**Background**

Contract laboratories run gas chromatographs overnight on liquid samples. They need a liquid autosampler with a sample tray, built on the chromatograph's bench cabinet with its oven and two split/splitless injectors. The analyser group supplies the oven's heater, fan, columns and detectors. The maker is a small instrument builder with a metal shop.

**Goals**

- Inject from any of 100 vials into either injector, with the needle at least 38 mm below the top of the septum nut.
- Go from any vial to either injector within 4 s.
- Hold three wash vials and one waste vial, each 22 × 46 mm.
- Meter in steps of 0.01 µL or finer.
- Let the operator change the syringe without tools. Opening its compartment must stop all motion.
- Let the sampler come off for service and return to within 0.3 mm.

**Constraints**

- Volume: 600 a year for five years. Factory cost: €3,400. Dedicated tooling: €100,000 in total.
- Envelope with doors shut: 720 deep, 820 wide, 920 mm high. Mass: 35 kg at most, for two people to lift.
- It must not tip under 150 N pressed down on its outermost front edge.
- Existing tray: Ø200, 1 kg loaded, vial rows at radii of 45 to 90 mm. Underneath it has an 8 mm centre pin, a 5 mm pin 19 mm from it, and a smooth ring of radius 80, 12.3 mm below the pins' seat.
- Syringe: 10 µL, needle 51 mm, barrel Ø6.6, flange 12 × 2.5 mm, plunger stroke up to 60 mm.
- Injectors take 11 mm septa and run at 250 °C, as does the oven. A column cage 210 wide, 155 high and 120 mm deep must go in from the front.
- Supply: 230 V, 140 W without the oven's heater. IEC 61010-1 applies.
- Solvents get spilled. A 10 mL spill at the tray must not reach drives or electronics.
- In a power cut the needle must not drop faster than 25 mm/s.

---

### What the needle has to do

The needle visits vials, wash, waste and two injectors, and in an injector it pushes. I allow 7 N of septum drag. A sprung foot must hold a vial down while the needle leaves it, which adds up to 7 N. The tray weighs 1 kg but turns slowly. Stiffness, heat and solvents decide more here than strength.

### Reaching tray and injectors with few axes

| Choice | Taken | Alternative | Why it loses |
|---|---|---|---|
| Reach | tray turns, needle swings on a 101 mm radius | X-Y gantry over a still tray | strokes of about 256 × 244 mm, two long guides and more moving cable |
| Reach | as above | gripper, and one syringe per injector | a second lift and plunger drive, plus the gripper |
| Rotary drive | stepper and toothed belt | stepper direct | a 1.8° step is 3.2 mm at the needle; the septum nut's hole is 3 mm |
| Lift | belt, 40 mm a turn | lead screw, 8 mm a turn | 300 mm/s needs 2,250 rpm instead of 450 |
| Sampler's covers | moulded | folded sheet | bowl, wells and spill rims would be separate, sealed pieces |

The tray's axis stands 135 mm from the tower's. As the tray turns, the needle's arc crosses every row from 34 mm radius outward. The same arc passes four wells and both injectors.

The tray overhangs the cabinet's front right corner, so the injectors come to stand over the oven. Tipping is the price. With 23 kg of cabinet acting, by estimate, 160 mm behind the front feet, and the bowl's rim 176 mm ahead of them, it takes 23 × 9.81 × 160 / 176 = 205 N.

### Two turning axes on one pattern

Both barrels are cut from 100-tooth pulley stock, so belt wheel and bearing housing are one piece. Each runs on two ball bearings round a fixed post, preloaded by a wave spring.

- **Tray:** a 0.26 N m stepper through 20:100 teeth gives 1.3 N m at standstill. I rate it at 0.6. A 1 kg disc of 100 mm radius, brought to 90°/s in 0.1 s, needs 0.005 × 15.7 = 0.08 N m. Three ball-bearing rollers carry the tray's ring.
- **Tower:** 16:100 gives 1.6 N m, rated at 0.8. A full step is 0.29°, or 0.51 mm at the needle; microsteps divide it further. The bearings are 40 mm apart. The sled's peak of 60 N at 101 mm puts 60 × 101 / 40 = 152 N on each, little for a 6805.

The tower's harness rises through an 18 mm bore in its post and lies in a coil of 6.75 turns. A swing of 162° winds this up by under 7 %.

### Lift, foot and plunger

The sled runs on two 8 mm rods in three bronze bushes. Its 130 mm stroke carries the foot 4 mm clear of the deck pin at the top and takes the needle 43 mm into an injector.

Force in an injector: 7 N septum + 7 N foot spring + 2.5 N from the balance spring = 16.5 N. The needle is 59 mm from the belt and the bushes are 38 mm apart, so friction at 0.1 adds 2 × 16.5 × 59 / 38 × 0.1 = 5 N. Accelerating 0.66 kg at 5 m/s² adds 3 N. That makes 25 N against a rated 33. The 0.42 N m motor holds 0.42 / 0.00637 = 66 N.

A belt drive can be driven backwards. The balance spring carries most of the sled, and without power a relay shorts the motor's coils.

The plunger has a 35 mm stepper, a 16-tooth pulley and a 7 mm ball rail. At 16 microsteps, one is 32 / 3,200 = 0.01 mm, about 0.002 µL. Travel is 62 mm.

### Keeping 250 °C away from everything else

Each injector's neck is clamped between two polyimide bushes, so hot metal never touches the beam. Both 20 mm seats and the sampler's dowel hole are reamed in one jig after folding, which puts both injectors on the needle's radius.

The oven liner is 0.5 mm stainless steel, bedded in 25 mm of mineral fibre. The door carries an insulating plug that closes on glass-fibre tape. I estimate a loss of 160 W at 250 °C, to be tested.

### Spending the tooling money

The budget leaves about €25,000 for each of four moulds, or €33 a set over 3,000 units. They go to the base cover, two tower shells and the door. Nearly all other pieces made in the shop are cut, folded, turned or milled. The same aim rules out encoders and leads to one drive board used twice.

| Pieces | Material | Process and what it asks |
|---|---|---|
| Cabinet panels | 1 mm steel DC01 | laser, folded, powder coated; open corners |
| Floor rails, hinge straps, bench brackets | mild steel S235 | laser; rails, door straps, brackets folded; they take feet, hinges and bench screws |
| Chassis | 3 mm steel S355 | laser, folded, then drilled in a jig |
| Base cover | ABS, lacquered | moulded; side windows run to the lower edge, so no slides |
| Tower shells | ABS | moulded, pulled sideways from a central seam |
| Clear door | PC | moulded, one slide |
| Barrels | aluminium 6061-T6 | pulley stock, turned, both bearing seats in one bore |
| Bearing posts | stainless steel 303 | turned |
| Tower frame | aluminium 6063-T6 | sawn 60 × 30 × 3 channel |
| Sled block, carriage | aluminium 6061-T6 | milled |
| Syringe bed, foot bar | acetal | milled |
| Latch | acetal | laser cut |
| Needle foot | PPS-GF40 | milled; it rests on the hot septum nut |
| Injectors' bushes | polyimide | turned |

Motors, belts, bearings, rail, injectors, gas controller and supply are bought.

### Wiring and guarding

The 24 V supply gives 6.5 A; sampler and injectors take 2.5 + 2.7 A. Two flat ribbons roll in a loop behind the sled. A reed switch at the clear door holds a guard line low. When the door opens or a wire breaks, gates on both boards block the step pulses, and the motors hold.

### Building and servicing it

The cabinet is built first, with one side left open for wiring. The base is assembled on its chassis, where the hub's cap goes on after the base cover, then set on two dowels and screwed down from above. Then come collar, tower frame, sled, door and shells. The open side, fascia and oven door close the job. In the laboratory the two brackets at the back are screwed to the bench before the oven door is opened; the screws aren't in the parts list yet, and must be added.

For a new syringe the operator opens the clear door, loosens a thumb screw and turns a latch.

### Check against the brief

- **Either injector, 38 mm deep:** depth met, 43 mm. The foot then has only 1 mm of its 48 mm travel left. The needle itself fails the sum: at the septum its free 47 mm buckle at 20.2 × 462 / 47² = 4.2 N, under the 7 N of drag. It needs a guide halfway up, or 23 gauge.
- **4 s:** not shown, about 3.8 s by estimate. 246° at 120°/s takes 2.05 s, and the full stroke up at 300 mm/s 0.43 s. On the way down the sled covers the 83 mm to the septum nut at only 100 mm/s, so that it can stop for a hand; that takes 0.83 s, and the last 47 mm at 300 mm/s 0.16 s. The sum is 3.5 s; ramps add about 0.3 s, a guess to be worked out from the tower's inertia. If the total passes 4 s, the tower must swing faster.
- **100 vials, tray, wash and waste:** met. The bowl is 211 mm wide at its floor, and there are four wells, 23 mm wide.
- **0.01 µL steps:** met as commanded, 0.002 µL; accuracy to be tested.
- **Syringe without tools, motion stops:** met by design; the guard line is to be tested.
- **Return within 0.3 mm:** met. Dowel play gives about 0.08 mm either way at the injectors.
- **Envelope:** met, 657 × 737 × 832 mm.
- **35 kg:** to be weighed. The estimate is 28 kg, without tray, oven heater, columns and detectors.
- **150 N without tipping:** met with the oven door shut, about 205 N by estimate. Missed with it open until the cabinet is screwed to the bench: the door's edge then stands 577 mm ahead of the front feet, where less than 23 × 9.81 × 160 / 577 = 63 N tips the cabinet, as the door's own weight swings forward too. So two brackets on the back wall take screws into the bench, which takes drilling. The screws stand 471 mm behind the front feet and hold 150 × 577 / 471 = 184 N at most, little for brackets of 3 mm steel; to be tested.
- **Column cage:** met. The mouth is 236 mm wide, 174 mm is free below the injectors' caps, and the liner is 143 mm deep. Fan and heater must fit behind the cage; the analyser group has yet to give their sizes.
- **250 °C:** to be tested. PPS stands about 220 °C for long: it would be past its limit in the injectors' bushes, and is so in the needle's foot if the septum nut gets hotter than that; then the foot must change to polyimide. The bushes are polyimide, which stands close to 300 °C and costs far more.
- **140 W:** 24 × 5.2 / 0.9 = 139 W, not shown: it takes a supply of 90 % efficiency, which the parts list must ask for, or the heaters' current must be limited.
- **IEC 61010-1:** to be tested. The supply's terminals are covered; back wall and floor have earth studs. The septum nuts stand open at up to 250 °C; the guard or warning label they need isn't in the model yet.
- **10 mL spill:** met on the bowl's floor, where it stands 0.3 mm deep and the lowest rim round an opening into the base is 3 mm. Met on the bare hub too: with the tray off, liquid would run down the barrel, inside the rim, to the belt, so the hub's cap has a brim that sheds it 4 mm outside that rim. Another rim, 4 mm high, guards the 1 mm gap round the column, as wash solvent stands beside it. Missed at the two windows in the bowl's wall: liquid running down above them drips behind their rims into the base, at one beside the tray sensor. Each needs a hood.
- **Power cut:** about 15 mm/s by estimate, to be tested.
- **Cost and tooling:** not costed; parts, moulds and jigs need quotes before release. Four moulds, open-loop motors and the shared board serve them.

These weak spots stay open. A splash against the column itself can still run down inside its rim, until the collar gets a skirt over it. The tower shells and door are not lacquered, so strong solvents can mark them or crack the PC; both need a coat. Lost steps show only at the home switches, which must be checked between samples. The base belts are tightened from below, with the sampler off. The tower swings in the open, and its nose can push with 1.5 / 0.117 = 13 N at its lower end; the blow of its moving mass must be worked out too.

Worse, the needle could come down on a hand in the tray or at an injector. So the controller stops the sled if its foot lifts before it has reached the vial's cap or the septum nut, and until then the sled goes down at 100 mm/s. The foot hides the needle's tip by 4 mm. Its switch opens after 1 mm, a delay of 5 ms adds 0.5 mm, and braking at 5 m/s² takes 100² / (2 × 5,000) = 1 mm: 2.5 mm in all. At 300 mm/s it would be 1 + 1.5 + 9 = 11.5 mm, and the needle would be in the hand. The stop is to be tested.

design.py (build123d, millimetres) builds the pieces and their assembly, and ends with product, the parts list, where each made piece names the folder of its shop programs. Its other words: bodies: what moves as one, the first standing still; joins: how the copies of a body hold; joints: a tree, each at 0 in the pose drawn; stops: copies that meet at the end of a range; couples: gears, screws, belts and cables; followers: pushed along until they touch; springs: their two ends; cables: drawn only; order: each copy with the way it comes from, and how far; show: about six seconds of the product at work; yearly: how many are made in a year; spec: the ratings, loads, sizes and flows of such a product; drives: what moves each axis; tools: tool points with their payload; tolerances: datums, sizes and fits that matter, by piece. Part 1 of 5:

FILE: design.py
"""Four stepper axes: carousel hub, tower swing, syringe sled and plunger. The vial tray is off."""

import functools
import math

from build123d import *


UP, DOWN = (0, 0, 1), (0, 0, -1)
PLUS_X, MINUS_X, PLUS_Y, MINUS_Y = (1, 0, 0), (-1, 0, 0), (0, 1, 0), (0, -1, 0)
PITCH = {2: 0.4, 3: 0.5, 4: 0.7, 5: 0.8}  # ISO metric coarse
CLEAR = {2: 2.4, 3: 3.4, 4: 4.5, 5: 5.5}
SINK = {3: 6.8, 4: 9.1}  # countersinks for ISO 10642
CLINCH = {3: (4.2, 6.3, 1.5), 4: (5.4, 7.9, 2), 5: (6.4, 8.7, 2)}  # shank, body and height of a self-clinching nut
PILOT = 3.2  # for a 4.2 sheet-metal screw
DOWEL_SEAT, DOWEL_FIT = 2.97, 3.05  # press and slip fit for a 3 mm dowel
DRAFT, SHUT_OFF_ANGLE = 1, 3.5
SLOPE = math.tan(math.radians(DRAFT))
SHUT_OFF = math.tan(math.radians(SHUT_OFF_ANGLE))  # where the halves of a mould meet in a window

# Cabinet: x from the front wall, y from the vented side, z from the bench
SHEET = 1
SOFT_BEND = 3  # inside radius of the covers' rounded edges
CAB_L, CAB_W = 500, 580
FLOOR_Z, SEAM_Z, TOP_Z, LID_Z = 12, 387, 425, 501
FLANGE = 26
KNOCKOUT_D, KNOCKOUT_X, KNOCKOUT_PITCH, KNOCKOUT_Z, KNOCKOUTS = 18, 41, 29.5, 375, 8
VENT_X, VENT_PITCH, VENTS, VENT_ROWS, VENT_L, VENT_W = 343, 12.5, 10, (99, 154, 209), 35, 4
SIDE_SCREW_X, SIDE_SCREW_Z = (44, 474), 29
CORNER_SCREW_Y, CORNER_SCREW_Z = (14, CAB_W - 14), (70, 350)
WALL_SCREW_Y, WALL_SCREW_Z = (110, 470), 28
TOP_SCREWS = [(489, 33), (14, 183), (22, 545), (486, 545)]
TOP_STUDS = [(163, 184), (225, 184)]
TOP_OPENINGS = [((140, 270), (170, 120)), ((235, 462), (350, 160))]  # under the raised covers, for detectors and gas controls
FLOOR_RAIL_W, FLOOR_RAIL_H, FLOOR_RAIL_T, FOOT_INSET = 32, 14, 1.5, 36
FEET = [(x, y) for x in SIDE_SCREW_X for y in (FOOT_INSET, CAB_W - FOOT_INSET)]
BENCH_BRACKET, BENCH_GAP, BENCH_SCREW_X = (40, 40, 26), 1, 16  # width, height and depth; x from the back wall
DOOR_X, DOOR_GAP, DOOR_SEAM_Y = -34, 4, 53
DOOR_KNEES = (46, 389)
FASCIA_SCREW_Y, FASCIA_SCREW_Z, FASCIA_RETURN = 62, (130, 330), 9
OVEN_Y, OVEN_Z, OVEN_DEEP, LINER_T, LAGGING = (100, 380), (130, 330), 170, 0.5, 25  # inside the liner
MOUTH_Y, MOUTH_Z, GASKET_W, GASKET_SQUEEZE = (140, 376), (134, 326), 16, 0.5
CASING_Y, CASING_Z = [(low - LINER_T - LAGGING, high + LINER_T + LAGGING) for low, high in (OVEN_Y, OVEN_Z)]
LINER_FRONT, CASING_DEEP, CASING_FLANGE = 2 * SHEET + LAGGING, OVEN_DEEP + LINER_T + LAGGING, 22
FASCIA_SCREWS = [(FASCIA_SCREW_Y, z) for z in FASCIA_SCREW_Z]
OVEN_SCREWS = [(418, z) for z in FASCIA_SCREW_Z] + [(240, z) for z in (92, 368)]
OVEN_HINGE, OVEN_HINGE_Z, OVEN_SWING = (-2, CAB_W + 5), (88, 332), 110
LEAF_H, LEAF_T, KNUCKLE_D, HINGE_PIN, LEAF_SCREW_X, LEAF_SCREW_Z = 40, 3, 10, (6, 28), (18, -15), (-10, 10)  # x from the pin: fixed leaf, door leaf
STRAP_T, STRAP_W, DOOR_STRAP_END, SIDE_STRAP_END = 3, 44, (138, 18), (490, 12)  # each tapers to this place and width
PLUG_SCREWS = [(y, z + LEAF_H / 2) for z in OVEN_HINGE_Z for y in (150, 366)]
PLUG_BACK, PLUG_STANDOFF = DOOR_X + SHEET + STRAP_T, (7.1, 8)
PLUG_FACE = PLUG_BACK + LAGGING + LINER_T
OVEN_CATCH = (100, 370)
OVEN_PULL, PULL_CUT_OUT, PULL_DEEP = (88, 270), (44, 90), 24
DETECTOR_Y, PNEUMATICS_Y, LID_FRONT = (188, 352), (353, CAB_W - 4), (12, 30)
LID_SCREW_Y, LID_SCREW_Z = (230, 320, 390, 540), 404
LID_SLOT = (470, 372)
INLET_PLATE, INLET_PLATE_CORNER = ((16, 269), (92, 180)), 8
INLET_PLATE_HOLES = [(66, 161, 11), (140, 160, 11), (214, 159, 11), (216, 118, 28)]
INLET_PLATE_SCREWS = [(256, 118), (33, 118)]
INLET_BEAD, INLET_BEAD_TOP, INLET_BEAD_H = (160, 147), (120, 3), 1
INLET_ANGLES, INLET_TOP, INLET_WELL = (65, 105), 433, 40
INLET_SEAT, INLET_PILOT, INLET_NECK, INLET_D, INLET_LOW = 404, 20, 16, 13, 328
INLET_BUSH, INLET_CAN_D, INLET_CAN_Z, INLET_PORT_Z = (24, 5, 0.9), 40, (333, 394), (386, 378, 370)  # flange, its height and the spigot's; ports for carrier, split and lead
CONTROLLER_AT, CONTROLLER, CONTROLLER_HOLES, GAS_PORTS = (165, 330), (80, 70, 40), (68, 58), (-15, 15)  # of both inlets
BLANKS_X, BLANK_PITCH, BLANKS, BLANKS_Y = 274, 35, 5, (96, 133)
CABLE_SLOT, CABLE_SLOT_SIZE, LEAD_PITCH, GROMMET_SLOT = (463, 60), (34, 16), 15, (30, 13)  # a D-sub socket passes both slots end on
SLITS = [((425, 54), (10, 1.2)), ((442, 54), (20, 1.2)), ((406, 42), (1.2, 34)), ((406, 65), (1.2, 8))]
LEADS_X = [CABLE_SLOT[0] + side * LEAD_PITCH / 2 for side in (-1, 1)]
BEAM_T, BEAM_Y, BEAM_DEEP, BEAM_SCREW_Y, BEAM_SCREW_Z = 2, (8, 90), 30, (35, 72), 375
INLET_SHELF, LEAD_TAB, LEAD_CLIP_Z = ((40, 180), 144), (435, 490), 362
CLIP_D, CLIP_BAND, CLIP_REACH, CLIP_SEAT = 5, 1.2, 10.5, 2.6  # nylon P-clip
SUPPLY_AT, SUPPLY, SUPPLY_HOLES = (325, 300), (159, 97, 30), (117, 77)  # all mains parts lie under the closed part of the top
MAINS_AT, REMOTE_AT, MAINS_EARTH_AT, FLOOR_EARTH_AT = (330, 90), (60, 250), (390, 90), (415, 415)

# Base: from the tower axis, on the cabinet's top
BASE = Location((101, 30, TOP_Z))
PLATE = 3
CHASSIS_TOP = 2 * PLATE
COVER_LOW, COVER_TOP, COVER_WALL = 4, 63, 3
BOWL, BOWL_R, BOWL_FLOOR = (-123, -56), 110, 32
MIDDLE_R, BOX_FRONT, BOX_END = 122, -10, 228
BOX_BACK = BOWL[1] + BOWL_R
NOTCH_ANGLE, NOTCH_W = -51, 29
POST_R, POST_ANGLES, POST_D, POST_H = 80, (-26, 76, 196), 14, 15
POST_FLANGE, POST_FLOOR, ROLLER, ROLLER_Z = 17, 2.5, (3, 10, 4), 10.7  # the tray runs on three 623 bearings
POST_FLATS, POST_FOOT_H = 10, 3.1  # two flats clock each post in its seat
SCREWED_BOSSES = [(74, 50), (86, 117), (74, 183)]  # radius and angle in the bowl
SPARE_BOSSES, MOUNT_BOSS = [(96, 22), (88, 88), (80, -13)], (77, 63)
BOWL_WINDOWS, BOWL_WINDOW_TOP, SPILL_RIM = [(37, 13), (76, 32)], 58, 4  # angle and width
WASH_ANGLES, WASTE_ANGLE, WELL_D, WELL_FLOOR = (-80, -63, -46), -24, 23, 35  # wells for 10 mL vials, 22 x 46
DECK_T, DECK_INNER_R, DECK_PIN, DECK_PIN_H = 5, 55, (94, -7), 19
DECK_SCREWS = [(68, -11), (110, -95)]
DRAIN_ANGLE, DRAIN_Z, DRAIN_D = -35, 13, 7
PORT_Y, PORT_TOP = (7, 43), 49
BRACKET_T, BRACKET_X, END_SCREW = 1.5, 224, (1, 50)
END_FACE = BOX_END - (END_SCREW[1] - COVER_LOW - 4) * SLOPE
ROCKER_AT, FUSE_AT, DSUB_AT, DSUB_PITCH = (16, 35), (16, 17), (33, 28), 33.3
TAB_END, TAB_SCREWS = 239, [(233, 0), (233, 46)]
PLATE_SCREWS, BRACKET_SCREWS = [(-55, 8), (10, 42), (190, 22)], [(212, 1), (212, 43)]
MOUNT_DOWELS, MOUNT_SEAT, MOUNT_FIT = [(-5, 36), (170, 36)], 3.97, 4.05  # 4 mm, pressed into the chassis; a hole and a slot in the beam take them
HATCH_X, HATCH_TOP, HATCH_Y, HATCH_T = (92, 210), 56, 51.5, 1.5  # the base board, unscrewed from below, comes out this way
HATCH_TAB, HATCH_SCREWS = ((129, 189), 22), [(137, 16), (181, 16)]
HARNESS_CLIP = (76, -34)
SHELF_T, SHELF_PILLAR, SHELF_SPOTS, SHELF_CLIP_X, SHELF_CLIP_Y = 2, 22, [(-42, 44), (38, 37)], (22, -10), 44.5  # it carries the sensors' leads over the tower's belt and flag
SHELF_Z, SHELF_HOLE_D = CHASSIS_TOP + SHELF_PILLAR, 10
HUB_LEAD_CLIPS, HUB_LEAD_ANGLE = [(-78, 36), (-124, 2)], 215
TRAY_SENSOR_R, TRAY_SENSOR_Z, TRAY_SENSOR_SCREW_Z = BOWL_R + 5.5, (33, 56), (38, 52)
BOARD_L, BOARD_W, BOARD_T, BOARD_CORNER, BOARD_HOLES, BOARD_LIFT = 90, 50, 1.6, 2, (80, 40), 10
BASE_BOARD = (159, 22)
BOARD_PLUGS = {"bus in": (38.5, 0), "bus out": (-38.5, 0), "motor 1": (-24, 19), "motor 2": (-24, -19), "door": (-3, 20), "sensor 1": (-3, -20), "sensor 2": (10, 20), "sensor 3": (10, -20)}

# Rotary drives
BELT_PITCH, BELT_W, BELT_BACK, BELT_LAND, BELT_TOOTH = 2, 6, 0.38, 0.254, (1.04, 0.75)  # GT2
GROOVE_R, GROOVE_DEEP = 0.6, 0.76  # round, for the belt's R0.555 teeth
WHEEL_TEETH, WHEEL_Z, BELT_Z = 100, (14, 23), 18.5
CAROUSEL_PINION, CAROUSEL_BELT, CAROUSEL_MOTOR_ANGLE = 20, 200, 0
TOWER_PINION, TOWER_BELT, TOWER_MOTOR_ANGLE = 16, 140, 15
MOTOR_PLATE_T, MOTOR_LIFT = 1.5, 18
MOTOR_FACE = CHASSIS_TOP + MOTOR_LIFT + MOTOR_PLATE_T
MOTOR_LEGS = [(-27, 0), (27, -16), (27, 16)]
NEMA17, NEMA14 = (42.3, 31, 24), (35, 26, 22)  # flange, screw pitch, shaft length
BARREL_D = 49
B6001, B6805 = (12, 28, 8, 17.1), (25, 37, 7, 28.8)  # bore, outside, width, inner ring
RING_PRESS, RING_SLIDE = 0.02, 0.015  # the outer rings turn and are pressed in; the inner rings slide on their posts, so that a wave washer preloads them
HUB_BEARINGS, HUB_BARREL_TOP, HUB_TOP, HUB_D, HUB_BRIM_D, HUB_SET_Z = (19, 32), 48, 60, 51, 66, 44
COLUMN_BEARINGS, COLUMN_TOP, COLLAR_D, COLLAR_PILOT, COLLAR_PCD = (38, 78), 89.5, 48, 24, 42.6
HUB_PILOT, HUB_POST_PCD, TOWER_POST_PCD, HARNESS_BORE, HARNESS_ANGLE = 10, 19, 27, 18, -28
HUB_DRIVE_R, HUB_SET_ANGLES = 19, (-51, 39)  # in the bowl, a key reaches both screws between the tray posts
POST_SCREW_ANGLES = (20, 140, 260)
FLAG_R, FLAG_PITCH, FLAG_TIP = 26, 8, 40
HUB_FLAG_ANGLE, HUB_SWITCH_ANGLE = 90, 120
TOWER_FLAG_ANGLE, TOWER_SWITCH_ANGLE, TOWER_STOP_ANGLE = -25, 130, 167
STOP_D, STOP_L, STOP_SEAT, STOP_SLEEVE = 5, 10, 4.96, (11, 6)  # dowel, its press fit, and the rubber round it
SWITCH_MOUTH_R, SWITCH_FOOT_HOLES = 35, [(5, -7), (13, -7)]
TOWER_RANGE = (-138, 162)
COIL_R, COIL_PITCH, COIL_TURNS, COIL_LOW, TOWER_CLIP_Z = 18, 6, 6.75, 44, 90  # the harness is coiled in the tower, and winds up by 6 % at the end of a swing

# Tower: x toward the nose, from the axis at its underside
TOWER_ANGLE, TOWER_LIFT = -57, 99
TOWER = BASE * Location((0, 0, TOWER_LIFT), (0, 0, TOWER_ANGLE))
TOWER_H, TOWER_HALF, SPINE_R, SHELL_WALL, SEAM = 308, 35, 43, 2.5, 0.3
NOSE_X, NOSE_CROWN, NOSE_LEAN, NOSE_CORNER = 112, 5, 24, 4
SPINE_FLAT, SPINE_FLAT_Z = 37.5, (101, 126)
SHELL_SCREW_X, SHELL_SCREW_Z, HIDDEN_SCREW_X, HIDDEN_SCREW_Z = 22, (17, 297), 10, (33, 104, 230, 295)
LAP_LIP, LAP_PLAY, LAP_DEEP = 1.2, 0.1, 2  # the halves overlap behind their seam
BADGE_X, BADGE_Z = (42, 116), (250, 276)
DOOR_Z, DOOR_WALL, DOOR_BANDS, DOOR_BAND_W, DOOR_PIVOT, DOOR_SWING = (22, 182), 2.4, 5, 6, (67, 29.5), 90
DOOR_RELIEF_X, DOOR_RELIEF_RAMP = (76, 100), 4  # where the top of the sled passes the door's upper shelf
CATCH_Y, CATCH_Z, CATCH_X = -26, 102, 113
REED_AT, REED_L = (CATCH_X - 8, SHELL_WALL - TOWER_HALF, CATCH_Z + 2), 14  # behind the keeper's ledge, with one end at the magnet's pole
DOOR_LEAD_D, DOOR_LEAD_TOP, DOOR_LEAD_CLIP_Z, DOOR_LEAD_CLIP_X = 1, 286, (135, 180, 225, 268), (92, 66, 40, 4)  # up the nose and back above the sled
LEAD_RIB = (6, 1.2, 3)  # length, thickness and height
TEACH_PIN = (98, -27)
TOWER_FOOT_Z, UPSTAND_TOP, HEAD_Z = (4, 12), 26, (294, 302)  # frame
WEB_X, CHANNEL_W, CHANNEL_T = 30, 60, 3
ROD_X, ROD_Y, ROD_D = 50, 20, 8
FRAME_SCREW_Y, FLANGE_SCREW, LOCK_WASHER = 12, (7.5, 20), (4.3, 7, 0.5)
SLED_BELT_X, SLED_PINION, SLED_BELT, SLED_MOTOR_Z = 42, 20, 250, 264
SLED_IDLER_Z = SLED_MOTOR_Z - (SLED_BELT - SLED_PINION) * BELT_PITCH / 2
SLED_RANGE = (-109, 21)
BUMPER_Y, BUMPER_D, VANE_PIN = 23, 12, (34, 10)
TOWER_BOARD_Z, HEAD_FRONT, HINGE_ARM = 155, 61, (26.5, 32.2)
LOOP_Y, LOOP_W, LOOP_T, LOOP_BEND_Z = 9, 4, 0.7, 155  # two ribbons of four cores, one on the other
LOOP_PLATE_T, LOOP_CLAMP_T, LOOP_SCREW_Y, LOOP_FOOT_SCREW = 1.5, 3, (-4, 3), (-5, sum(TOWER_FOOT_Z) / 2)

# Sled: from the back of its plate, at the lower end, in line with the needle
SLED_AT = (84, 9, 24)
SLED = TOWER * Location(SLED_AT)
SLED_T, TONGUE_HALF, SLED_H = 4, 13, 232
MAST_Y, MAST_TOP, SLED_LOOP_Z, SLED_LEAD_HOLE, SLED_HOLE_D = -14, 256, 232, (10, 246), 6.5  # the plate runs on upward, for the clamp and the plug of the ribbons
NEEDLE_X, NEEDLE_L, SYRINGE_Z, SYRINGE_D, SYRINGE_FLANGE = 17, 51, (2, 88), 6.6, (12, 2.5)
SYRINGE_ZERO = SYRINGE_Z[0] + 8  # the bottom of the bore
NEEDLE_R = math.hypot(SLED_AT[0] + NEEDLE_X, SLED_AT[1])
NEEDLE_ANGLE = TOWER_ANGLE + math.degrees(math.atan2(SLED_AT[1], SLED_AT[0] + NEEDLE_X))
BLOCK_Z, BLOCK_SCREWS = (126, 176), [(y, z) for y in (-31, -14) for z in (133, 169)]
BED_H, BED_SCREWS, LATCH_AT = 93, [(y, z) for y in (-9.8, 9.8) for z in (12, 56)], (8.5, 27)
BED_FRONT = NEEDLE_X + SYRINGE_D / 2
BED_FRONT_SCREW, SILL_LOW = (6.3, 6), 10
LATCH_T, LATCH_HUB, LATCH_SWING, PIVOT_SHOULDER = 2.5, 4.7, 90, (4, 3.2)
DETENT_R, DETENT_D, DETENT_BALL, DETENT_STROKE, DETENT_L = 6, 1.2, 1.5, 0.4, 7  # M3 ball plunger
FOOT_W, FOOT_T, FOOT_LOW, TOE_T, FOOT_TRAVEL, GUIDE_Z, GUIDE_T = 13, 6, -53, 3, 48, (0, 64), 10
FOOT_ANCHORS, FOOT_SPRING_X, FOOT_SPRING_Y = (4, 98), -15, -3
BALANCE_ANCHOR, BALANCE_X = (10, 68), -14
PLUNGER_Y, PLUNGER_PINION, PLUNGER_BELT, PLUNGER_MOTOR_Z, PLUNGER_BELT_X = -22, 16, 140, 212, 9
PLUNGER_IDLER_Z = PLUNGER_MOTOR_Z - (PLUNGER_BELT - PLUNGER_PINION) * BELT_PITCH / 2
PLUNGER_TRAVEL, BUTTON_Z, BUTTON_HUB, BUTTON_DISC, BUTTON_FLOAT, THUMB_L = 62, (95, 103), 6.5, (10, 2.5), 0.7, 25
RAIL_BLOCK_L, RAIL_BLOCK_Z, RAIL_H, RAIL_PITCH, RAIL_HOLES = 22.5, 116, 8, 15, 6  # MGN7
PLUNGER_SPARE = 2  # the lower stop lies so far beyond the syringe's zero, which is taught on the barrel at the least motor current
RAIL_L, RAIL_Z = RAIL_BLOCK_L + PLUNGER_TRAVEL + PLUNGER_SPARE, RAIL_BLOCK_Z + (PLUNGER_TRAVEL - PLUNGER_SPARE) / 2
CARRIAGE_Z, CARRIAGE_FRONT, CARRIAGE_SIDE, VANE_Y = (98, 126), 24, 11.5, 10.3
CLAMP_REACH, CLAMP_PITCH, CLAMP_T, SLED_CLAMP_Z, PLUNGER_CLAMP_Z = 8, 10, 3, 142, 112
SWITCH_HOLES = [(-4, 13.5), (4, 13.5)]
FOOT_SWITCH_Z, PLUNGER_SWITCH_Z, SLED_PLUG_AT = 60, 191, (0, MAST_TOP - 5)


# ---------------------------------------------------------------- places and features

def polar(r, angle, about=(0, 0)):
    return about[0] + r * math.cos(math.radians(angle)), about[1] + r * math.sin(math.radians(angle))


def facing(at, way, x=None):
    """A place whose z points along way."""
    return Plane(at, z_dir=way, x_dir=x).location


def point(frame, *at):
    return [round(v, 3) for v in (frame * Location(at)).position]


def heading(frame, way):
    return [round(v, 5) for v in (frame * Location(way)).position - frame.position]


def on(spots, z):
    return [(x, y, z) for x, y in spots]


def across(x, spots):
    return [(x, y, z) for y, z in spots]


def grid(length, width, about=(0, 0)):
    return [(about[0] + i * length / 2, about[1] + j * width / 2) for i in (-1, 1) for j in (-1, 1)]


def block(x, y, z, mode=Mode.ADD):
    with Locations((min(x), min(y), min(z))):
        Box(abs(x[1] - x[0]), abs(y[1] - y[0]), abs(z[1] - z[0]), align=Align.MIN, mode=mode)


def pegs(spots, way, d, length, taper=0.0, mode=Mode.ADD):
    """Round bosses or holes from the spots along way; taper narrows them on the way."""
    with Locations(*[facing(spot, way) for spot in spots]):
        if taper:
            Cone(d / 2, d / 2 - length * math.tan(math.radians(taper)), length, align=(Align.CENTER, Align.CENTER, Align.MIN), mode=mode)
        else:
            Cylinder(d / 2, length, align=(Align.CENTER, Align.CENTER, Align.MIN), mode=mode)


def holes(spots, way, d, depth, taper=0.0):
    pegs(spots, way, d, depth, taper, Mode.SUBTRACT)


def tapped(spots, way, size, depth):
    """Blind threads, with the tap drill going three pitches deeper."""
    holes(spots, way, size, depth)
    holes(spots, way, size - PITCH[size], depth + 3 * PITCH[size])


def countersunk(spots, way, size, depth):
    holes(spots, way, CLEAR[size], depth)
    holes(spots, way, SINK[size], (SINK[size] - CLEAR[size]) / 2, 45)


def lead_ins(spots, way, d, size=0.4):
    holes(spots, way, d + 2 * size, size, 45)


def outline(corners, plane=Plane.XY):
    """A face through corners (x, y) or (x, y, radius)."""
    with BuildSketch() as face:
        with BuildLine():
            Polyline(*[c[:2] for c in corners], close=True)
        make_face()
        for x, y, *radius in corners:
            if radius:
                fillet(face.vertices().sort_by_distance((x, y, 0))[0], radius[0])
    flat = face.sketch.face()
    return plane.location * (flat if flat.normal_at().Z > 0 else -flat)


def turned(profile):
    """Revolves the corners (diameter, z) about z."""
    revolve(outline([(d / 2, *rest) for d, *rest in profile], Plane.XZ), Axis.Z)


def prism(corners, axis, span, mode=Mode.ADD):
    """Extrudes corners along "x" (they are y, z), "y" (x, z) or "z" (x, y) over span."""
    plane, way = {"x": (Plane.YZ.offset(span[0]), PLUS_X), "y": (Plane.XZ.offset(-span[0]), PLUS_Y), "z": (Plane.XY.offset(span[0]), UP)}[axis]
    extrude(outline(corners, plane), span[1] - span[0], dir=way, mode=mode)


def bent(line, axis, span, t=SHEET, r=SHEET):
    """A bent strip of sheet; its metal lies to the left of the line."""
    ways = [(Vector(b) - Vector(a)).normalized() for a, b in zip(line, line[1:])]
    near, far = [], []
    for k, corner in enumerate(line):
        before, after = ways[max(k - 1, 0)], ways[min(k, len(ways) - 1)]
        left = Vector(-before.Y - after.Y, before.X + after.X) * (t / (1 + before.dot(after)))
        turn = before.cross(after).Z
        radii = [(), ()] if abs(turn) < 1e-6 else [(r + t,), (r,)] if turn > 0 else [(r,), (r + t,)]
        near.append((*corner, *radii[0]))
        far.append((corner[0] + left.X, corner[1] + left.Y, *radii[1]))
    prism(near + far[::-1], axis, span)


def pitch_radius(teeth):
    return teeth * BELT_PITCH / (2 * math.pi)


def belt_centres(pinion, wheel, belt):
    """Distance between two pulleys on a belt of so many teeth."""
    rest = (belt - (pinion + wheel) / 2) * BELT_PITCH
    return (rest + math.sqrt(rest**2 - 8 * (pitch_radius(wheel) - pitch_radius(pinion)) ** 2)) / 4


HUB = BASE * Location(BOWL)
CAROUSEL_DRIVE = Location(polar(belt_centres(CAROUSEL_PINION, WHEEL_TEETH, CAROUSEL_BELT), CAROUSEL_MOTOR_ANGLE, BOWL), CAROUSEL_MOTOR_ANGLE)
TOWER_DRIVE = Location(polar(belt_centres(TOWER_PINION, WHEEL_TEETH, TOWER_BELT), TOWER_MOTOR_ANGLE), TOWER_MOTOR_ANGLE)
DRIVES = (CAROUSEL_DRIVE, TOWER_DRIVE)
BASE_SWITCHES = (Location(polar(SWITCH_MOUTH_R, HUB_SWITCH_ANGLE, BOWL), HUB_SWITCH_ANGLE), Location(polar(SWITCH_MOUTH_R, TOWER_SWITCH_ANGLE), TOWER_SWITCH_ANGLE))
INLETS = [polar(NEEDLE_R, angle, (BASE.position.X, BASE.position.Y)) for angle in INLET_ANGLES]
MOUNTS = [polar(*MOUNT_BOSS, BOWL), polar(*DECK_PIN)]  # reached from above, through the bowl and with the deck off
CABINET_MOUNTS = [point(BASE, x, y, 0)[:2] for x, y in MOUNTS + TAB_SCREWS]
CABINET_DOWELS = [tuple(point(BASE, x, y, 0)[:2]) for x, y in MOUNT_DOWELS]
MOTOR_SLOTS = [drive * Pos(x, y) for drive in DRIVES for x, y in MOTOR_LEGS]
MOTOR_LEG_SPOTS = [point(slot, 0, 0, 0)[:2] for slot in MOTOR_SLOTS]
SWITCH_SCREW_SPOTS = [point(switch, x, y, 0)[:2] for switch in BASE_SWITCHES for x, y in SWITCH_FOOT_HOLES]
BOWL_SCREW_SPOTS = [polar(r, angle, BOWL) for r, angle in SCREWED_BOSSES]
DECK_SCREW_SPOTS = [polar(r, angle) for r, angle in DECK_SCREWS]
TRAY_POST_SPOTS = [polar(POST_R, angle, BOWL) for angle in POST_ANGLES]
HUB_POST_SPOTS = [polar(HUB_POST_PCD / 2, angle) for angle in POST_SCREW_ANGLES]
TOWER_POST_SPOTS = [polar(TOWER_POST_PCD / 2, angle) for angle in POST_SCREW_ANGLES]
COLLAR_SPOTS = [polar(COLLAR_PCD / 2, 45 + 90 * k) for k in range(4)]
COLLAR_DOWEL, HUB_DOWEL = (-COLLAR_PCD / 2, 0), (-HUB_DRIVE_R, 0)  # they clock tower and tray to their home flags
TOWER_STOP = polar(FLAG_R + 1, TOWER_STOP_ANGLE)
HARNESS_CLIP_SCREW = (HARNESS_CLIP[0], HARNESS_CLIP[1] - CLIP_REACH)
LEAD_CLIP_SCREWS = [(x + side * CLIP_REACH, BEAM_Y[1] - BEAM_T, LEAD_CLIP_Z) for x, side in zip(LEADS_X, (-1, 1))]
BEAM_SCREWS = [(y, BEAM_SCREW_Z) for y in BEAM_SCREW_Y]
LOOP_SCREWS = [(y, sum(HEAD_Z) / 2) for y in LOOP_SCREW_Y]
TRAY_SENSOR = Location(polar(TRAY_SENSOR_R, BOWL_WINDOWS[0][0], BOWL), BOWL_WINDOWS[0][0])
SHELF_HOLE = point(BASE_SWITCHES[1], 12, 0, 0)[:2]
SHELF_CLIPS = [Location((x, SHELF_CLIP_Y, SHELF_Z + SHELF_T), -90) for x in SHELF_CLIP_X]
CHASSIS_CLIPS = [Location((*spot, CHASSIS_TOP), HUB_LEAD_ANGLE + turn) for spot, turn in zip(HUB_LEAD_CLIPS, (90, -90))]
SHELF_CLIP_SCREWS, CHASSIS_CLIP_SCREWS = ([point(clip, CLIP_REACH, 0, 0)[:2] for clip in clips] for clips in (SHELF_CLIPS, CHASSIS_CLIPS))
SLED_LOOP_SCREWS = [(LOOP_Y - y, SLED_LOOP_Z) for y in LOOP_SCREW_Y]
HINGE_SCREWS, LEAF_SCREWS = ([(OVEN_HINGE[0] + x, z + side * LEAF_H / 2 + dz) for z in OVEN_HINGE_Z for dz in LEAF_SCREW_Z] for x, side in zip(LEAF_SCREW_X, (-1, 1)))
BOWL_PILLAR, DECK_PILLAR = 20, 50
RODS = [(ROD_X, -ROD_Y), (ROD_X, ROD_Y)]
FRAME_SCREWS = [(y, z) for z in (TOWER_FOOT_Z[1] + 5, sum(HEAD_Z) / 2) for y in (-FRAME_SCREW_Y, FRAME_SCREW_Y)]
BLOCK_TOP = SLED_AT[2] + BLOCK_Z[1] + SLED_RANGE[1]
BUMPERS = [(BUMPER_Y, SLED_AT[2] + BLOCK_Z[0] + SLED_RANGE[0] - BUMPER_D / 2), (BUMPER_Y, BLOCK_TOP + BUMPER_D / 2)]
SLED_SWITCH = facing((WEB_X, VANE_PIN[1], BLOCK_TOP + 6), PLUS_X, PLUS_Y)
PLUNGER_SWITCH = facing((SLED_T, VANE_Y, PLUNGER_SWITCH_Z), PLUS_X, PLUS_Y)
FOOT_SWITCH = facing((0, PLUNGER_Y, FOOT_SWITCH_Z), MINUS_X, PLUS_Y)
SLED_STRAND = pitch_radius(SLED_PINION) + BELT_BACK
PLUNGER_STRAND = PLUNGER_Y + pitch_radius(PLUNGER_PINION) + BELT_BACK
RAIL_SPOTS = [(0, RAIL_Z + (k - (RAIL_HOLES - 1) / 2) * RAIL_PITCH) for k in range(RAIL_HOLES)]
RAIL_STOPS = [(0, RAIL_Z + side * (RAIL_L + 3) / 2) for side in (-1, 1)]
RAIL_BLOCK_SPOTS = grid(12, 8, (0, RAIL_BLOCK_Z))
BUTTON_SEAT = BUTTON_Z[1] - BUTTON_DISC[1]
BUTTON_ROOF, THUMB_THREAD = BUTTON_SEAT + 4.6, 8


# ---------------------------------------------------------------- cabinet

def make_floor_pan():
    rim = FLOOR_Z + FLANGE + 4
    with BuildPart() as pan:
        bent([(2, rim), (2, FLOOR_Z), (CAB_L - 2, FLOOR_Z), (CAB_L - 2, rim)], "y", (5, CAB_W - 5))
        bent([(1, rim), (1, FLOOR_Z), (CAB_W - 1, FLOOR_Z), (CAB_W - 1, rim)], "x", (6, CAB_L - 6))
        holes(on(FEET, FLOOR_Z), UP, CLEAR[5], SHEET)
        holes(on(grid(*SUPPLY_HOLES, SUPPLY_AT), FLOOR_Z), UP, CLEAR[3], SHEET)
        holes(on([FLOOR_EARTH_AT], FLOOR_Z), UP, CLEAR[4], SHEET)
        holes([(x, 0, SIDE_SCREW_Z) for x in SIDE_SCREW_X], PLUS_Y, CLEAR[5], CAB_W)
        holes([(0, y, WALL_SCREW_Z) for y in WALL_SCREW_Y], PLUS_X, PILOT, CAB_L)
    return pan.part


def make_floor_rail():
    """A channel from side to side in the pan. It stands on two feet, and its end tabs take the side panels' screws."""
    half, t, end, screw_z = FLOOR_RAIL_W / 2, FLOOR_RAIL_T, 2 * SHEET, SIDE_SCREW_Z - FLOOR_Z - SHEET
    with BuildPart() as rail:
        bent([(-half, FLOOR_RAIL_H), (-half, 0), (half, 0), (half, FLOOR_RAIL_H)], "y", (end + 3 * t, CAB_W - end - 3 * t), t, t)
        bent([(end, screw_z + 9), (end, 0), (CAB_W - end, 0), (CAB_W - end, screw_z + 9)], "x", (2.5 * t - half, half - 2.5 * t), t, t)
        holes([(0, y, 0) for _, y in FEET[:2]], UP, CLINCH[5][0], t)
        holes([(0, 0, screw_z)], PLUS_Y, CLINCH[5][0], CAB_W)
    return rail.part


def side_panel():
    with BuildPart() as panel:
        bent([(0, FLANGE), (0, 0), (CAB_L, 0), (CAB_L, FLANGE)], "z", (FLOOR_Z, SEAM_Z))
        holes([(x, 0, SIDE_SCREW_Z) for x in SIDE_SCREW_X], PLUS_Y, CLEAR[5], SHEET)
        holes([(0, CORNER_SCREW_Y[0], z) for z in CORNER_SCREW_Z], PLUS_X, CLEAR[5], CAB_L)
    return panel.part


def make_vented_side():
    with BuildPart() as panel:
        add(side_panel())
        with BuildSketch(Plane.XZ):
            with Locations(*[(KNOCKOUT_X + k * KNOCKOUT_PITCH, KNOCKOUT_Z) for k in range(KNOCKOUTS)]):
                Circle(KNOCKOUT_D / 2 + 0.5)
                Circle(KNOCKOUT_D / 2 - 0.5, mode=Mode.SUBTRACT)
                Rectangle(1.5, KNOCKOUT_D + 2, mode=Mode.SUBTRACT)  # two bridges keep each knockout in
            with Locations(*[(VENT_X + k * VENT_PITCH, z) for k in range(VENTS) for z in VENT_ROWS]):
                SlotOverall(VENT_L, VENT_W, rotation=90)
        extrude(amount=-SHEET, mode=Mode.SUBTRACT)
    return panel.part


def make_plain_side():
    with BuildPart() as panel:
        add(mirror(side_panel(), Plane.XZ.offset(-CAB_W / 2), mode=Mode.PRIVATE))
        holes([(x, CAB_W, z) for x, z in HINGE_SCREWS], MINUS_Y, CLEAR[5], SHEET)
    return panel.part


def make_side_strap():
    """Spot welded inside the plain side, behind a hinge: it leads the hinge's moment to both corners of the cabinet."""
    (end, tip), half, x = SIDE_STRAP_END, STRAP_W / 2, HINGE_SCREWS[0][0]
    with BuildPart() as strap:
        prism([(x - 12, -half, 3), (x + 30, -half), (end, -tip / 2, 3), (end, tip / 2, 3), (x + 30, half), (x - 12, half, 3)], "y", (CAB_W - SHEET - STRAP_T, CAB_W - SHEET))
        holes([(x, CAB_W - SHEET, z) for z in LEAF_SCREW_Z], MINUS_Y, CLINCH[5][0], STRAP_T)
    return strap.part


def end_wall(front):
    """Front or back wall, with the shelf that carries the top cover; the beam lies in a notch of that shelf."""
    shelf = TOP_Z - SHEET
    line = [(FLANGE + 2, shelf), (1, shelf), (1, FLOOR_Z + 3)] if front else [(CAB_L - 1, FLOOR_Z + 3), (CAB_L - 1, shelf), (CAB_L - FLANGE - 2, shelf)]
    with BuildPart() as wall:
        bent(line, "y", (5, CAB_W - 5), r=SOFT_BEND)
        holes([(0, y, z) for y in CORNER_SCREW_Y for z in CORNER_SCREW_Z], PLUS_X, PILOT, CAB_L)
        holes([(0, y, WALL_SCREW_Z) for y in WALL_SCREW_Y], PLUS_X, CLEAR[5], CAB_L)
        block((0, CAB_L), (0, BEAM_Y[1] + 8), (shelf - SOFT_BEND - 3 * SHEET, TOP_Z), Mode.SUBTRACT)
        holes(across(0, BEAM_SCREWS), PLUS_X, CLEAR[5], CAB_L)
        holes(on(TOP_SCREWS, shelf), DOWN, PILOT, SHEET)
    return wall.part


def about_mouth(grow, radius):
    """The corners (y, z) of the oven's mouth, so much larger."""
    (y0, y1), (z0, z1) = MOUTH_Y, MOUTH_Z
    return [(y, z, radius) for y, z in ((y0 - grow, z0 - grow), (y1 + grow, z0 - grow), (y1 + grow, z1 + grow), (y0 - grow, z1 + grow))]


def make_front_wall():
    with BuildPart() as wall:
        add(end_wall(True))
        prism(about_mouth(GASKET_W + 2, 6), "x", (0, 3), Mode.SUBTRACT)
        holes(across(0, OVEN_SCREWS + FASCIA_SCREWS + [OVEN_CATCH]), PLUS_X, CLEAR[4], 3)
    return wall.part


def dsub_cut_out(x, at):
    """D-sub shell A, upright, for rear mounting."""
    prism([(at[0] + i * 5.7, at[1] + j * 13.8, 2) for i, j in ((-1, -1), (1, -1), (1, 1), (-1, 1))], "x", (x - 3, x), Mode.SUBTRACT)
    holes([(x, at[0], at[1] + side * DSUB_PITCH / 2) for side in (-1, 1)], MINUS_X, 3.2, 3)


def make_back_wall():
    with BuildPart() as wall:
        add(end_wall(False))
        block((CAB_L - 3, CAB_L), (MAINS_AT[0] - 13.8, MAINS_AT[0] + 13.8), (MAINS_AT[1] - 15.8, MAINS_AT[1] + 15.8), Mode.SUBTRACT)  # IEC 60320 C14 with fuse
        dsub_cut_out(CAB_L, REMOTE_AT)
        holes(across(CAB_L, [MAINS_EARTH_AT]), MINUS_X, CLEAR[4], 3)
        holes([(CAB_L, y, LID_SCREW_Z) for y in LID_SCREW_Y], MINUS_X, PILOT, 3)
        holes(across(CAB_L, grid(*CONTROLLER_HOLES, CONTROLLER_AT)), MINUS_X, CLEAR[3], 3)
        holes([(CAB_L, CONTROLLER_AT[0] + y, CONTROLLER_AT[1]) for y in GAS_PORTS], MINUS_X, 10, 3)
        with BuildSketch(Plane.YZ.offset(CAB_L)):
            with Locations(*[(230 + k * 2 * VENT_PITCH, z) for k in range(VENTS) for z in (300, 345)]):
                SlotOverall(VENT_L, VENT_W, rotation=90)
        extrude(amount=-3, mode=Mode.SUBTRACT)
    return wall.part


def make_bench_bracket():
    """Holds the cabinet down when the oven door is open. Its foot stands just clear of the bench, so that the rubber feet carry the weight."""
    (wide, high, deep), t = BENCH_BRACKET, STRAP_T
    with BuildPart() as bracket:
        bent([(0, high), (0, BENCH_GAP), (deep, BENCH_GAP)], "y", (-wide / 2, wide / 2), t, t)
        holes([(0, 0, WALL_SCREW_Z)], PLUS_X, CLEAR[4], t)
        holes([(BENCH_SCREW_X, 0, BENCH_GAP)], UP, CLEAR[5], t)
    return bracket.part


def make_beam():
    """A channel from wall to wall. The seats of the inlets and the hole for the sampler's dowel are reamed in one jig, after folding."""
    (y0, y1), top, t = BEAM_Y, TOP_Z - SHEET, BEAM_T
    low, end, (shelf_x, shelf_y) = top - BEAM_DEEP, 2 * SHEET, INLET_SHELF
    with BuildPart() as beam:
        bent([(y1, low), (y1, top), (y0, top), (y0, low)], "x", (end + 3 * t, CAB_L - end - 3 * t), t, t)
        bent([(CAB_L - end, BEAM_SCREW_Z - 10), (CAB_L - end, top), (end, top), (end, BEAM_SCREW_Z - 10)], "y", (y0 + 3 * t, y1 - 3 * t), t, t)
        block((shelf_x[0] - t, shelf_x[1] + t), (y1 - t, y1), (low, INLET_SEAT + 2 * t), Mode.SUBTRACT)
        bent([(y1 - t, INLET_SEAT + 2 * t), (y1 - t, INLET_SEAT - t), (shelf_y, INLET_SEAT - t)], "x", shelf_x, t, t)
        block(LEAD_TAB, (y1 - t, y1), (LEAD_CLIP_Z - 9, low))
        holes(across(0, BEAM_SCREWS), PLUS_X, PILOT, CAB_L)
        holes(LEAD_CLIP_SCREWS, PLUS_Y, PILOT, t)
        holes(on(TOP_SCREWS[:1], top), DOWN, PILOT, t)
        holes(on(CABINET_MOUNTS, top), DOWN, CLINCH[4][0], t)
        holes(on(CABINET_DOWELS[:1], top), DOWN, MOUNT_FIT, t)
        with BuildSketch(Plane.XY.offset(top)):
            with Locations(CABINET_DOWELS[1]):
                SlotOverall(7, MOUNT_FIT + 0.15)
            with Locations(CABLE_SLOT):
                SlotOverall(*GROMMET_SLOT)
        extrude(amount=-t, mode=Mode.SUBTRACT)
        holes(on(INLETS, INLET_SEAT), DOWN, INLET_PILOT, t)
    return beam.part


def make_top_cover():
    edge, skirt = SOFT_BEND + SHEET + 0.5, SEAM_Z + 1
    with BuildPart() as top:
        bent([(CAB_L, skirt), (CAB_L, TOP_Z), (0, TOP_Z), (0, skirt)], "y", (edge, CAB_W - edge), r=SOFT_BEND)
        bent([(CAB_W, skirt), (CAB_W, TOP_Z), (0, TOP_Z), (0, skirt)], "x", (edge, CAB_L - edge), r=SOFT_BEND)
        with BuildSketch(Plane.XY.offset(TOP_Z)):
            wide, middle = BLANKS_Y[1] - BLANKS_Y[0], sum(BLANKS_Y) / 2
            with Locations((BLANKS_X + BLANKS * BLANK_PITCH / 2, middle)):  # a row of blanks for gas controls, each on four bridges
                with GridLocations(BLANK_PITCH, wide, BLANKS, 2):
                    Rectangle(BLANK_PITCH - 4, 1.2)
                with GridLocations(BLANK_PITCH, 0, BLANKS + 1, 1):
                    Rectangle(1.2, wide - 3)
            with Locations(CABLE_SLOT):
                SlotOverall(*CABLE_SLOT_SIZE)
            for at, size in SLITS:
                with Locations(at):
                    Rectangle(*size)
            for at, size in TOP_OPENINGS:
                with Locations(at):
                    RectangleRounded(*size, 10)
        extrude(amount=-SHEET, mode=Mode.SUBTRACT)
        holes(on(TOP_SCREWS, TOP_Z), DOWN, CLEAR[5], SHEET)
        holes(on(TOP_STUDS, TOP_Z), DOWN, 4, SHEET)
        holes(on(INLETS, TOP_Z), DOWN, INLET_WELL + 2, SHEET)
        for x, y, d in INLET_PLATE_HOLES:
            holes([(x, y, TOP_Z)], DOWN, d + 2, SHEET)
        holes(on(INLET_PLATE_SCREWS, TOP_Z), DOWN, PILOT, SHEET)
        holes(on(CABINET_MOUNTS + CABINET_DOWELS, TOP_Z), DOWN, CLEAR[5] + 1, SHEET)
        holes([(CAB_L, y, LID_SCREW_Z) for y in LID_SCREW_Y], MINUS_X, CLEAR[5], SHEET)
    return top.part


def raised_cover(span):
    """A lid that stands on the top cover; its back leg reaches down for two screws."""
    edge, back = SOFT_BEND + SHEET + 0.5, CAB_L + SHEET
    toe = TOP_Z + 0.3
    with BuildPart() as lid:
        bent([(back, SEAM_Z + 6), (back, LID_Z), (LID_FRONT[1], LID_Z), (LID_FRONT[0], toe)], "y", (span[0] + edge, span[1] - edge), r=SOFT_BEND)
        bent([(span[1], TOP_Z), (span[1], LID_Z), (span[0], LID_Z), (span[0], TOP_Z)], "x", (LID_FRONT[1] + edge, back - edge), r=SOFT_BEND)
        for y in (span[0], span[1] - SHEET):  # the cheeks follow the sloping front
            prism([(LID_FRONT[0], TOP_Z), (back - 1, TOP_Z), (back - 1, LID_Z - edge - 1), (LID_FRONT[1] - 1, LID_Z - edge - 1)], "y", (y, y + SHEET))
        holes([(back, y, LID_SCREW_Z) for y in LID_SCREW_Y], MINUS_X, CLEAR[5], SHEET)
    return lid.part


def make_detector_cover():
    with BuildPart() as lid:
        add(raised_cover(DETECTOR_Y))
    return lid.part


def make_pneumatics_cover():
    with BuildPart() as lid:
        add(raised_cover(PNEUMATICS_Y))
        with BuildSketch(Plane.XY.offset(LID_Z)):
            with Locations(LID_SLOT):
                RectangleRounded(28, 18, 4)
        extrude(amount=-SHEET, mode=Mode.SUBTRACT)
    return lid.part


def door_skin(span):
    """The faceted front of door and fascia, with a cheek at each end."""
    low, high, top = *DOOR_KNEES, TOP_Z - 1
    with BuildPart() as skin:
        bent([(-DOOR_GAP, top), (DOOR_X + 9, top), (DOOR_X, high), (DOOR_X, low), (-2 * DOOR_GAP, FLOOR_Z)], "y", (span[0] + 2.5, span[1] - 2.5))
        bent([(-DOOR_GAP, span[1]), (DOOR_X, span[1]), (DOOR_X, span[0]), (-DOOR_GAP, span[0])], "z", (low + 2, high - 2))
        for y in (span[0], span[1] - SHEET):
            prism([(-DOOR_GAP, top), (DOOR_X + 9.5, top), (DOOR_X + 3, high + 8), (DOOR_X + 3, low - 4), (-2 * DOOR_GAP, FLOOR_Z), (-DOOR_GAP, FLOOR_Z)], "y", (y, y + SHEET))
    return skin.part


def make_corner_fascia():
    edge = DOOR_SEAM_Y - 1
    with BuildPart() as fascia:
        add(door_skin((0, edge)))
        block((-DOOR_GAP - 2 * SHEET, 0), (0, SHEET), (FLOOR_Z, TOP_Z), Mode.SUBTRACT)
        bent([(-DOOR_GAP - 3 * SHEET, 0), (-DOOR_GAP, 0), (-DOOR_GAP, FASCIA_RETURN)], "z", (FLOOR_Z, TOP_Z - 3))  # stiffens the outer cheek
        bent([(-DOOR_GAP - 2, edge - SHEET), (1, edge - SHEET), (1, FASCIA_SCREW_Y + 8)], "z", (FASCIA_SCREW_Z[0] - 12, FASCIA_SCREW_Z[1] + 12))  # screw flange
        holes(across(1, FASCIA_SCREWS), MINUS_X, CLEAR[5], SHEET)
    return fascia.part


def make_oven_door():
    with BuildPart() as door:
        add(door_skin((DOOR_SEAM_Y + 1, CAB_W)))
        holes([(x, CAB_W, z) for x, z in LEAF_SCREWS], MINUS_Y, CLEAR[5], SHEET)
        with BuildSketch(Plane.YZ.offset(DOOR_X)):
            with Locations(OVEN_PULL):
                RectangleRounded(*PULL_CUT_OUT, 3)
        extrude(amount=SHEET, mode=Mode.SUBTRACT)
    return door.part


def make_door_strap():
    """Spot welded inside the oven door: it takes a hinge's screws through the cheek, and carries the plug."""
    (end, tip), half, skin, cheek = DOOR_STRAP_END, STRAP_W / 2, DOOR_X + SHEET, CAB_W - SHEET
    with BuildPart() as strap:
        bent([(-DOOR_GAP, cheek), (skin, cheek), (skin, end)], "z", (-half, half), STRAP_T, STRAP_T)
        prism([(CAB_W, -half), (CAB_W, half), (cheek - 30, half), (end, tip / 2, 3), (end, -tip / 2, 3), (cheek - 30, -half)], "x", (DOOR_X, 0), Mode.INTERSECT)
        holes([(LEAF_SCREWS[0][0], cheek, z) for z in LEAF_SCREW_Z], MINUS_Y, CLINCH[5][0], STRAP_T)
        holes([(skin, y, 0) for y, _ in PLUG_SCREWS[:2]], PLUS_X, PLUG_STANDOFF[0], STRAP_T)
    return strap.part


def make_plug_board():
    (y0, y1), low, high = MOUTH_Y, PLUG_SCREWS[0][1] - 14, PLUG_SCREWS[-1][1] + 14
    with BuildPart() as board:
        block((PLUG_BACK, PLUG_BACK + LAGGING), (y0 - GASKET_W - 2, y1 + GASKET_W + 2), (low, high))
        holes(across(PLUG_BACK, PLUG_SCREWS), PLUS_X, CLEAR[4], LAGGING)
        holes(across(PLUG_BACK, PLUG_SCREWS), PLUS_X, 7.5, 6)
    return board.part


def make_plug_face():
    """Closes the oven on the gasket. Only four ears reach beyond that, so that little heat leaves through it."""
    with BuildPart() as face:
        prism(about_mouth(GASKET_W + 1, 6), "x", (PLUG_FACE - LINER_T, PLUG_FACE))
        with BuildSketch(Plane.YZ.offset(PLUG_FACE)):
            with Locations(*PLUG_SCREWS):
                RectangleRounded(12, 22, 3)
        extrude(amount=-LINER_T)
        holes(across(PLUG_FACE, PLUG_SCREWS), MINUS_X, CLEAR[4], LINER_T)
    return face.part


def make_oven_gasket():
    with BuildPart() as gasket:
        prism(about_mouth(GASKET_W, 6), "x", (PLUG_FACE - GASKET_SQUEEZE, 2 * SHEET))
        prism(about_mouth(0, 3), "x", (PLUG_BACK, 2 * SHEET), Mode.SUBTRACT)
    return gasket.part


def make_mouth_board():
    """Stands between the liner's edge and the front wall."""
    with BuildPart() as board:
        block((2 * SHEET, LINER_FRONT), [y + side * 0.5 for y, side in zip(CASING_Y, (1, -1))], CASING_Z)
        prism(about_mouth(0, 3), "x", (0, LINER_FRONT), Mode.SUBTRACT)
    return board.part


def make_oven_liner():
    """It lies in its lagging and touches no other metal; the lagging also backs its corner seams. The oven's heater, fan and column belong to the analyser and are left out"""
    t, seam = LINER_T, 0.2
    (y0, y1), (z0, z1), back = (OVEN_Y[0] - t, OVEN_Y[1] + t), (OVEN_Z[0] - t, OVEN_Z[1] + t), OVEN_DEEP + t
    with BuildPart() as liner:
        bent([(LINER_FRONT, y0), (back, y0), (back, y1), (LINER_FRONT, y1)], "z", (z0 + 3 * t, z1 - 3 * t), t, t)
        bent([(LINER_FRONT, z0), (back, z0), (back, z1), (LINER_FRONT, z1)], "y", (y0 + 3 * t, y1 - 3 * t), t, t)
        for y in (y0, y1 - t):
            block((LINER_FRONT, back - 4 * t), (y, y + t), (z0 + t + seam, z1 - t - seam))
        for z in (z0, z1 - t):
            block((LINER_FRONT, back - 4 * t), (y0, y1), (z, z + t))
        holes(on(INLETS, z1), DOWN, INLET_D + 4, t)
    return liner.part

def make_oven_lagging():
    """A blanket, wrapped round the liner's five sides."""
    inside = [(low + LAGGING, high - LAGGING) for low, high in (CASING_Y, CASING_Z)]
    with BuildPart() as lagging:
        block((LINER_FRONT, CASING_DEEP), CASING_Y, CASING_Z)
        fillet([edge for edge in lagging.edges() if edge.center().X > LINER_FRONT + 1], 6)
        block((LINER_FRONT, CASING_DEEP - LAGGING), *inside, Mode.SUBTRACT)
        holes(on(INLETS, CASING_Z[1]), DOWN, INLET_CAN_D, LAGGING)
    return lagging.part


def make_oven_casing():
    """The outer box; its flanges are screwed to the front wall."""
    (y0, y1), (z0, z1), wall, back, flange = CASING_Y, CASING_Z, 3 * SHEET, CASING_DEEP, CASING_FLANGE
    middle, root = OVEN_SCREWS[-1][0], wall + 2 * SHEET
    with BuildPart() as casing:
        bent([(wall - SHEET, y1 + flange), (wall - SHEET, y1), (back, y1), (back, y0), (wall - SHEET, y0), (wall - SHEET, y0 - flange)], "z", (z0 + 1.5, z1 - 1.5))
        bent([(root, z1), (back, z1), (back, z0), (root, z0)], "y", (y0 + 1.5, y1 - 1.5))
        bent([(wall - SHEET, z1 + flange), (wall - SHEET, z1), (root, z1)], "y", (middle - 110, middle + 110))
        bent([(root, z0), (wall - SHEET, z0), (wall - SHEET, z0 - flange)], "y", (middle - 110, middle + 110))
        holes(across(0, OVEN_SCREWS + FASCIA_SCREWS), PLUS_X, CLINCH[4][0], wall)
        holes(on(INLETS, z1), UP, INLET_CAN_D + 4, SHEET)
    return casing.part


def make_inlet_plate():
    (x0, x1), (y0, y1) = INLET_PLATE
    with BuildPart() as plate:
        prism([(x, y, INLET_PLATE_CORNER) for x, y in ((x0, y0), (x1, y0), (x1, y1), (x0, y1))], "z", (0, SHEET))
        for z, mode in ((SHEET, Mode.ADD), (0, Mode.SUBTRACT)):  # a bead stiffens it behind the inlets
            with BuildSketch(Plane.XY.offset(z)):
                with Locations(INLET_BEAD):
                    RectangleRounded(*(size + 2 * INLET_BEAD_H for size in INLET_BEAD_TOP), INLET_BEAD_H + 1)
            extrude(amount=INLET_BEAD_H, taper=45, mode=mode)
        holes(on(INLETS, 0), UP, INLET_WELL, SHEET)
        for x, y, d in INLET_PLATE_HOLES:
            holes([(x, y, 0)], UP, d, SHEET)
        holes(on(INLET_PLATE_SCREWS, 0), UP, CLEAR[5], SHEET)
    return plate.part


INLET_H = INLET_TOP - INLET_SEAT - 3
INLET_NUT_H, INLET_STEM, INLET_NUT_Z = 8, 10, INLET_BUSH[1]
SEPTUM, SEPTUM_SEAT = (11, 3), (11.5, 2.6)  # the nut squeezes the septum by 13 %


def make_inlet_body():
    """A bought injector: liner, heater and sensor lie in its insulated can. Its neck is clamped between two bushes, and takes the septum nut; the M10 stem is for a column."""
    h, (seat_d, seat_h), d = INLET_H, SEPTUM_SEAT, INLET_NECK
    can_low, can_top, low = (z - INLET_SEAT for z in (*INLET_CAN_Z, INLET_LOW))
    shoulder, tip = -BEAM_T - INLET_BUSH[1], low - INLET_STEM
    with BuildPart() as body:
        turned([
            (4, tip), (8, tip), (10, tip + 1), (10, low - 3), (7.6, low - 3), (7.6, low), (INLET_D, low), (INLET_D, can_low), (INLET_CAN_D - 4, can_low), (INLET_CAN_D, can_low + 2), (INLET_CAN_D, can_top),
            (INLET_BUSH[0], can_top), (INLET_BUSH[0], shoulder), (d, shoulder), (d, h - 1), (d - 2, h), (seat_d, h), (seat_d, h - seat_h), (4, h - seat_h),
        ])
        pegs([(0, INLET_CAN_D / 2 - 2, z - INLET_SEAT) for z in INLET_PORT_Z], PLUS_Y, 6, 8)
    return body.part


def make_inlet_bush():
    """Two of them keep the hot neck off the beam, and centre it in its reamed seat."""
    (flange, high, spigot), bore, pilot = INLET_BUSH, INLET_NECK + 0.05, INLET_PILOT - 0.06
    with BuildPart() as bush:
        turned([(bore, -spigot), (pilot - 0.6, -spigot), (pilot, 0.3 - spigot), (pilot, 0), (flange, 0), (flange, high), (bore + 0.8, high), (bore, high - 0.4)])
    return bush.part


def make_septum_nut():
    """Knurled, and tightened by hand until it seats on the neck."""
    with BuildPart() as nut:
        turned([(16, -10), (21, -10), (22, -9.5), (22, 2), (20, 3), (7, 3), (3, 1), (3, 0), (16.4, 0), (16.4, -3), (16, -3)])
    return nut.part


# ---------------------------------------------------------------- base

def base_plan(inset):
    """Bowl, middle and connector box, seen from above."""
    with BuildSketch() as plan:
        Circle(MIDDLE_R - inset)
        with Locations((-60, BOX_FRONT + inset)):
            Rectangle(200, 200, align=(Align.MIN, Align.MAX), mode=Mode.INTERSECT)
        with Locations((BOWL[0], BOX_FRONT + inset)):
            Rectangle(BOX_END - BOWL[0] - inset, BOX_BACK - BOX_FRONT - 2 * inset, align=Align.MIN)
        with Locations(BOWL):
            Circle(BOWL_R - inset)
    return plan.sketch.face()


def cover_body(inset):
    """The cover's drafted outside, or what lies so far within it."""
    low = COVER_LOW - bool(inset)
    with BuildPart() as body:
        extrude(Pos(0, 0, low) * base_plan(inset - SLOPE * bool(inset)), COVER_TOP - inset - low, dir=UP, taper=DRAFT)
    return body.part


WELL_SPOTS = [polar(NEEDLE_R, angle) for angle in (*WASH_ANGLES, WASTE_ANGLE)]


def cover_room(wall):
    """The room under the cover, which the bowl and the wells reach down into."""
    with BuildPart() as room:
        add(cover_body(wall))
        holes(on([BOWL], COVER_TOP), DOWN, 2 * (BOWL_R - 3.7 + wall), COVER_TOP - BOWL_FLOOR + wall, DRAFT)
        holes(on(WELL_SPOTS, COVER_TOP), DOWN, WELL_D + 1 + 1.5 * wall, COVER_TOP - WELL_FLOOR + 0.8 * wall, DRAFT)
    return room.part


def cusp_relief():
    """Where bowl and back wall part, both are thinner, so that the core between them ends blunt."""
    x, low, roof = BOWL[0], COVER_LOW - 1, COVER_TOP - COVER_WALL
    with BuildPart() as relief:
        add(cover_room(COVER_WALL - 1))
        prism([(x + 17, low), (x + 48, low), (x + 45, roof), (x + 25, roof)], "y", (BOX_BACK - 18, BOX_BACK), Mode.INTERSECT)
    return relief.part


def bowl_sector(angle, width, inner_r, outer_r, z):
    """A stretch of ring about the bowl's axis."""
    with BuildSketch(Plane.XY.offset(z)) as sector:
        with Locations(Location(BOWL, angle)):
            Circle(outer_r)
            Circle(inner_r, mode=Mode.SUBTRACT)
            Rectangle(outer_r + 1, width, align=(Align.MIN, Align.CENTER), mode=Mode.INTERSECT)
    return sector.sketch


def bowl_windows():
    """Two windows in the bowl's wall; they run on through the floor, so that the mould needs no slides."""
    low = COVER_LOW - 1
    with BuildPart() as windows:
        for angle, width in BOWL_WINDOWS:
            extrude(bowl_sector(angle, width + 5, BOWL_R - 7.7, BOWL_R + 6, low), BOWL_WINDOW_TOP - low, dir=UP, taper=SHUT_OFF_ANGLE)
        add(cover_body(COVER_WALL - 1), mode=Mode.INTERSECT)
    return windows.part
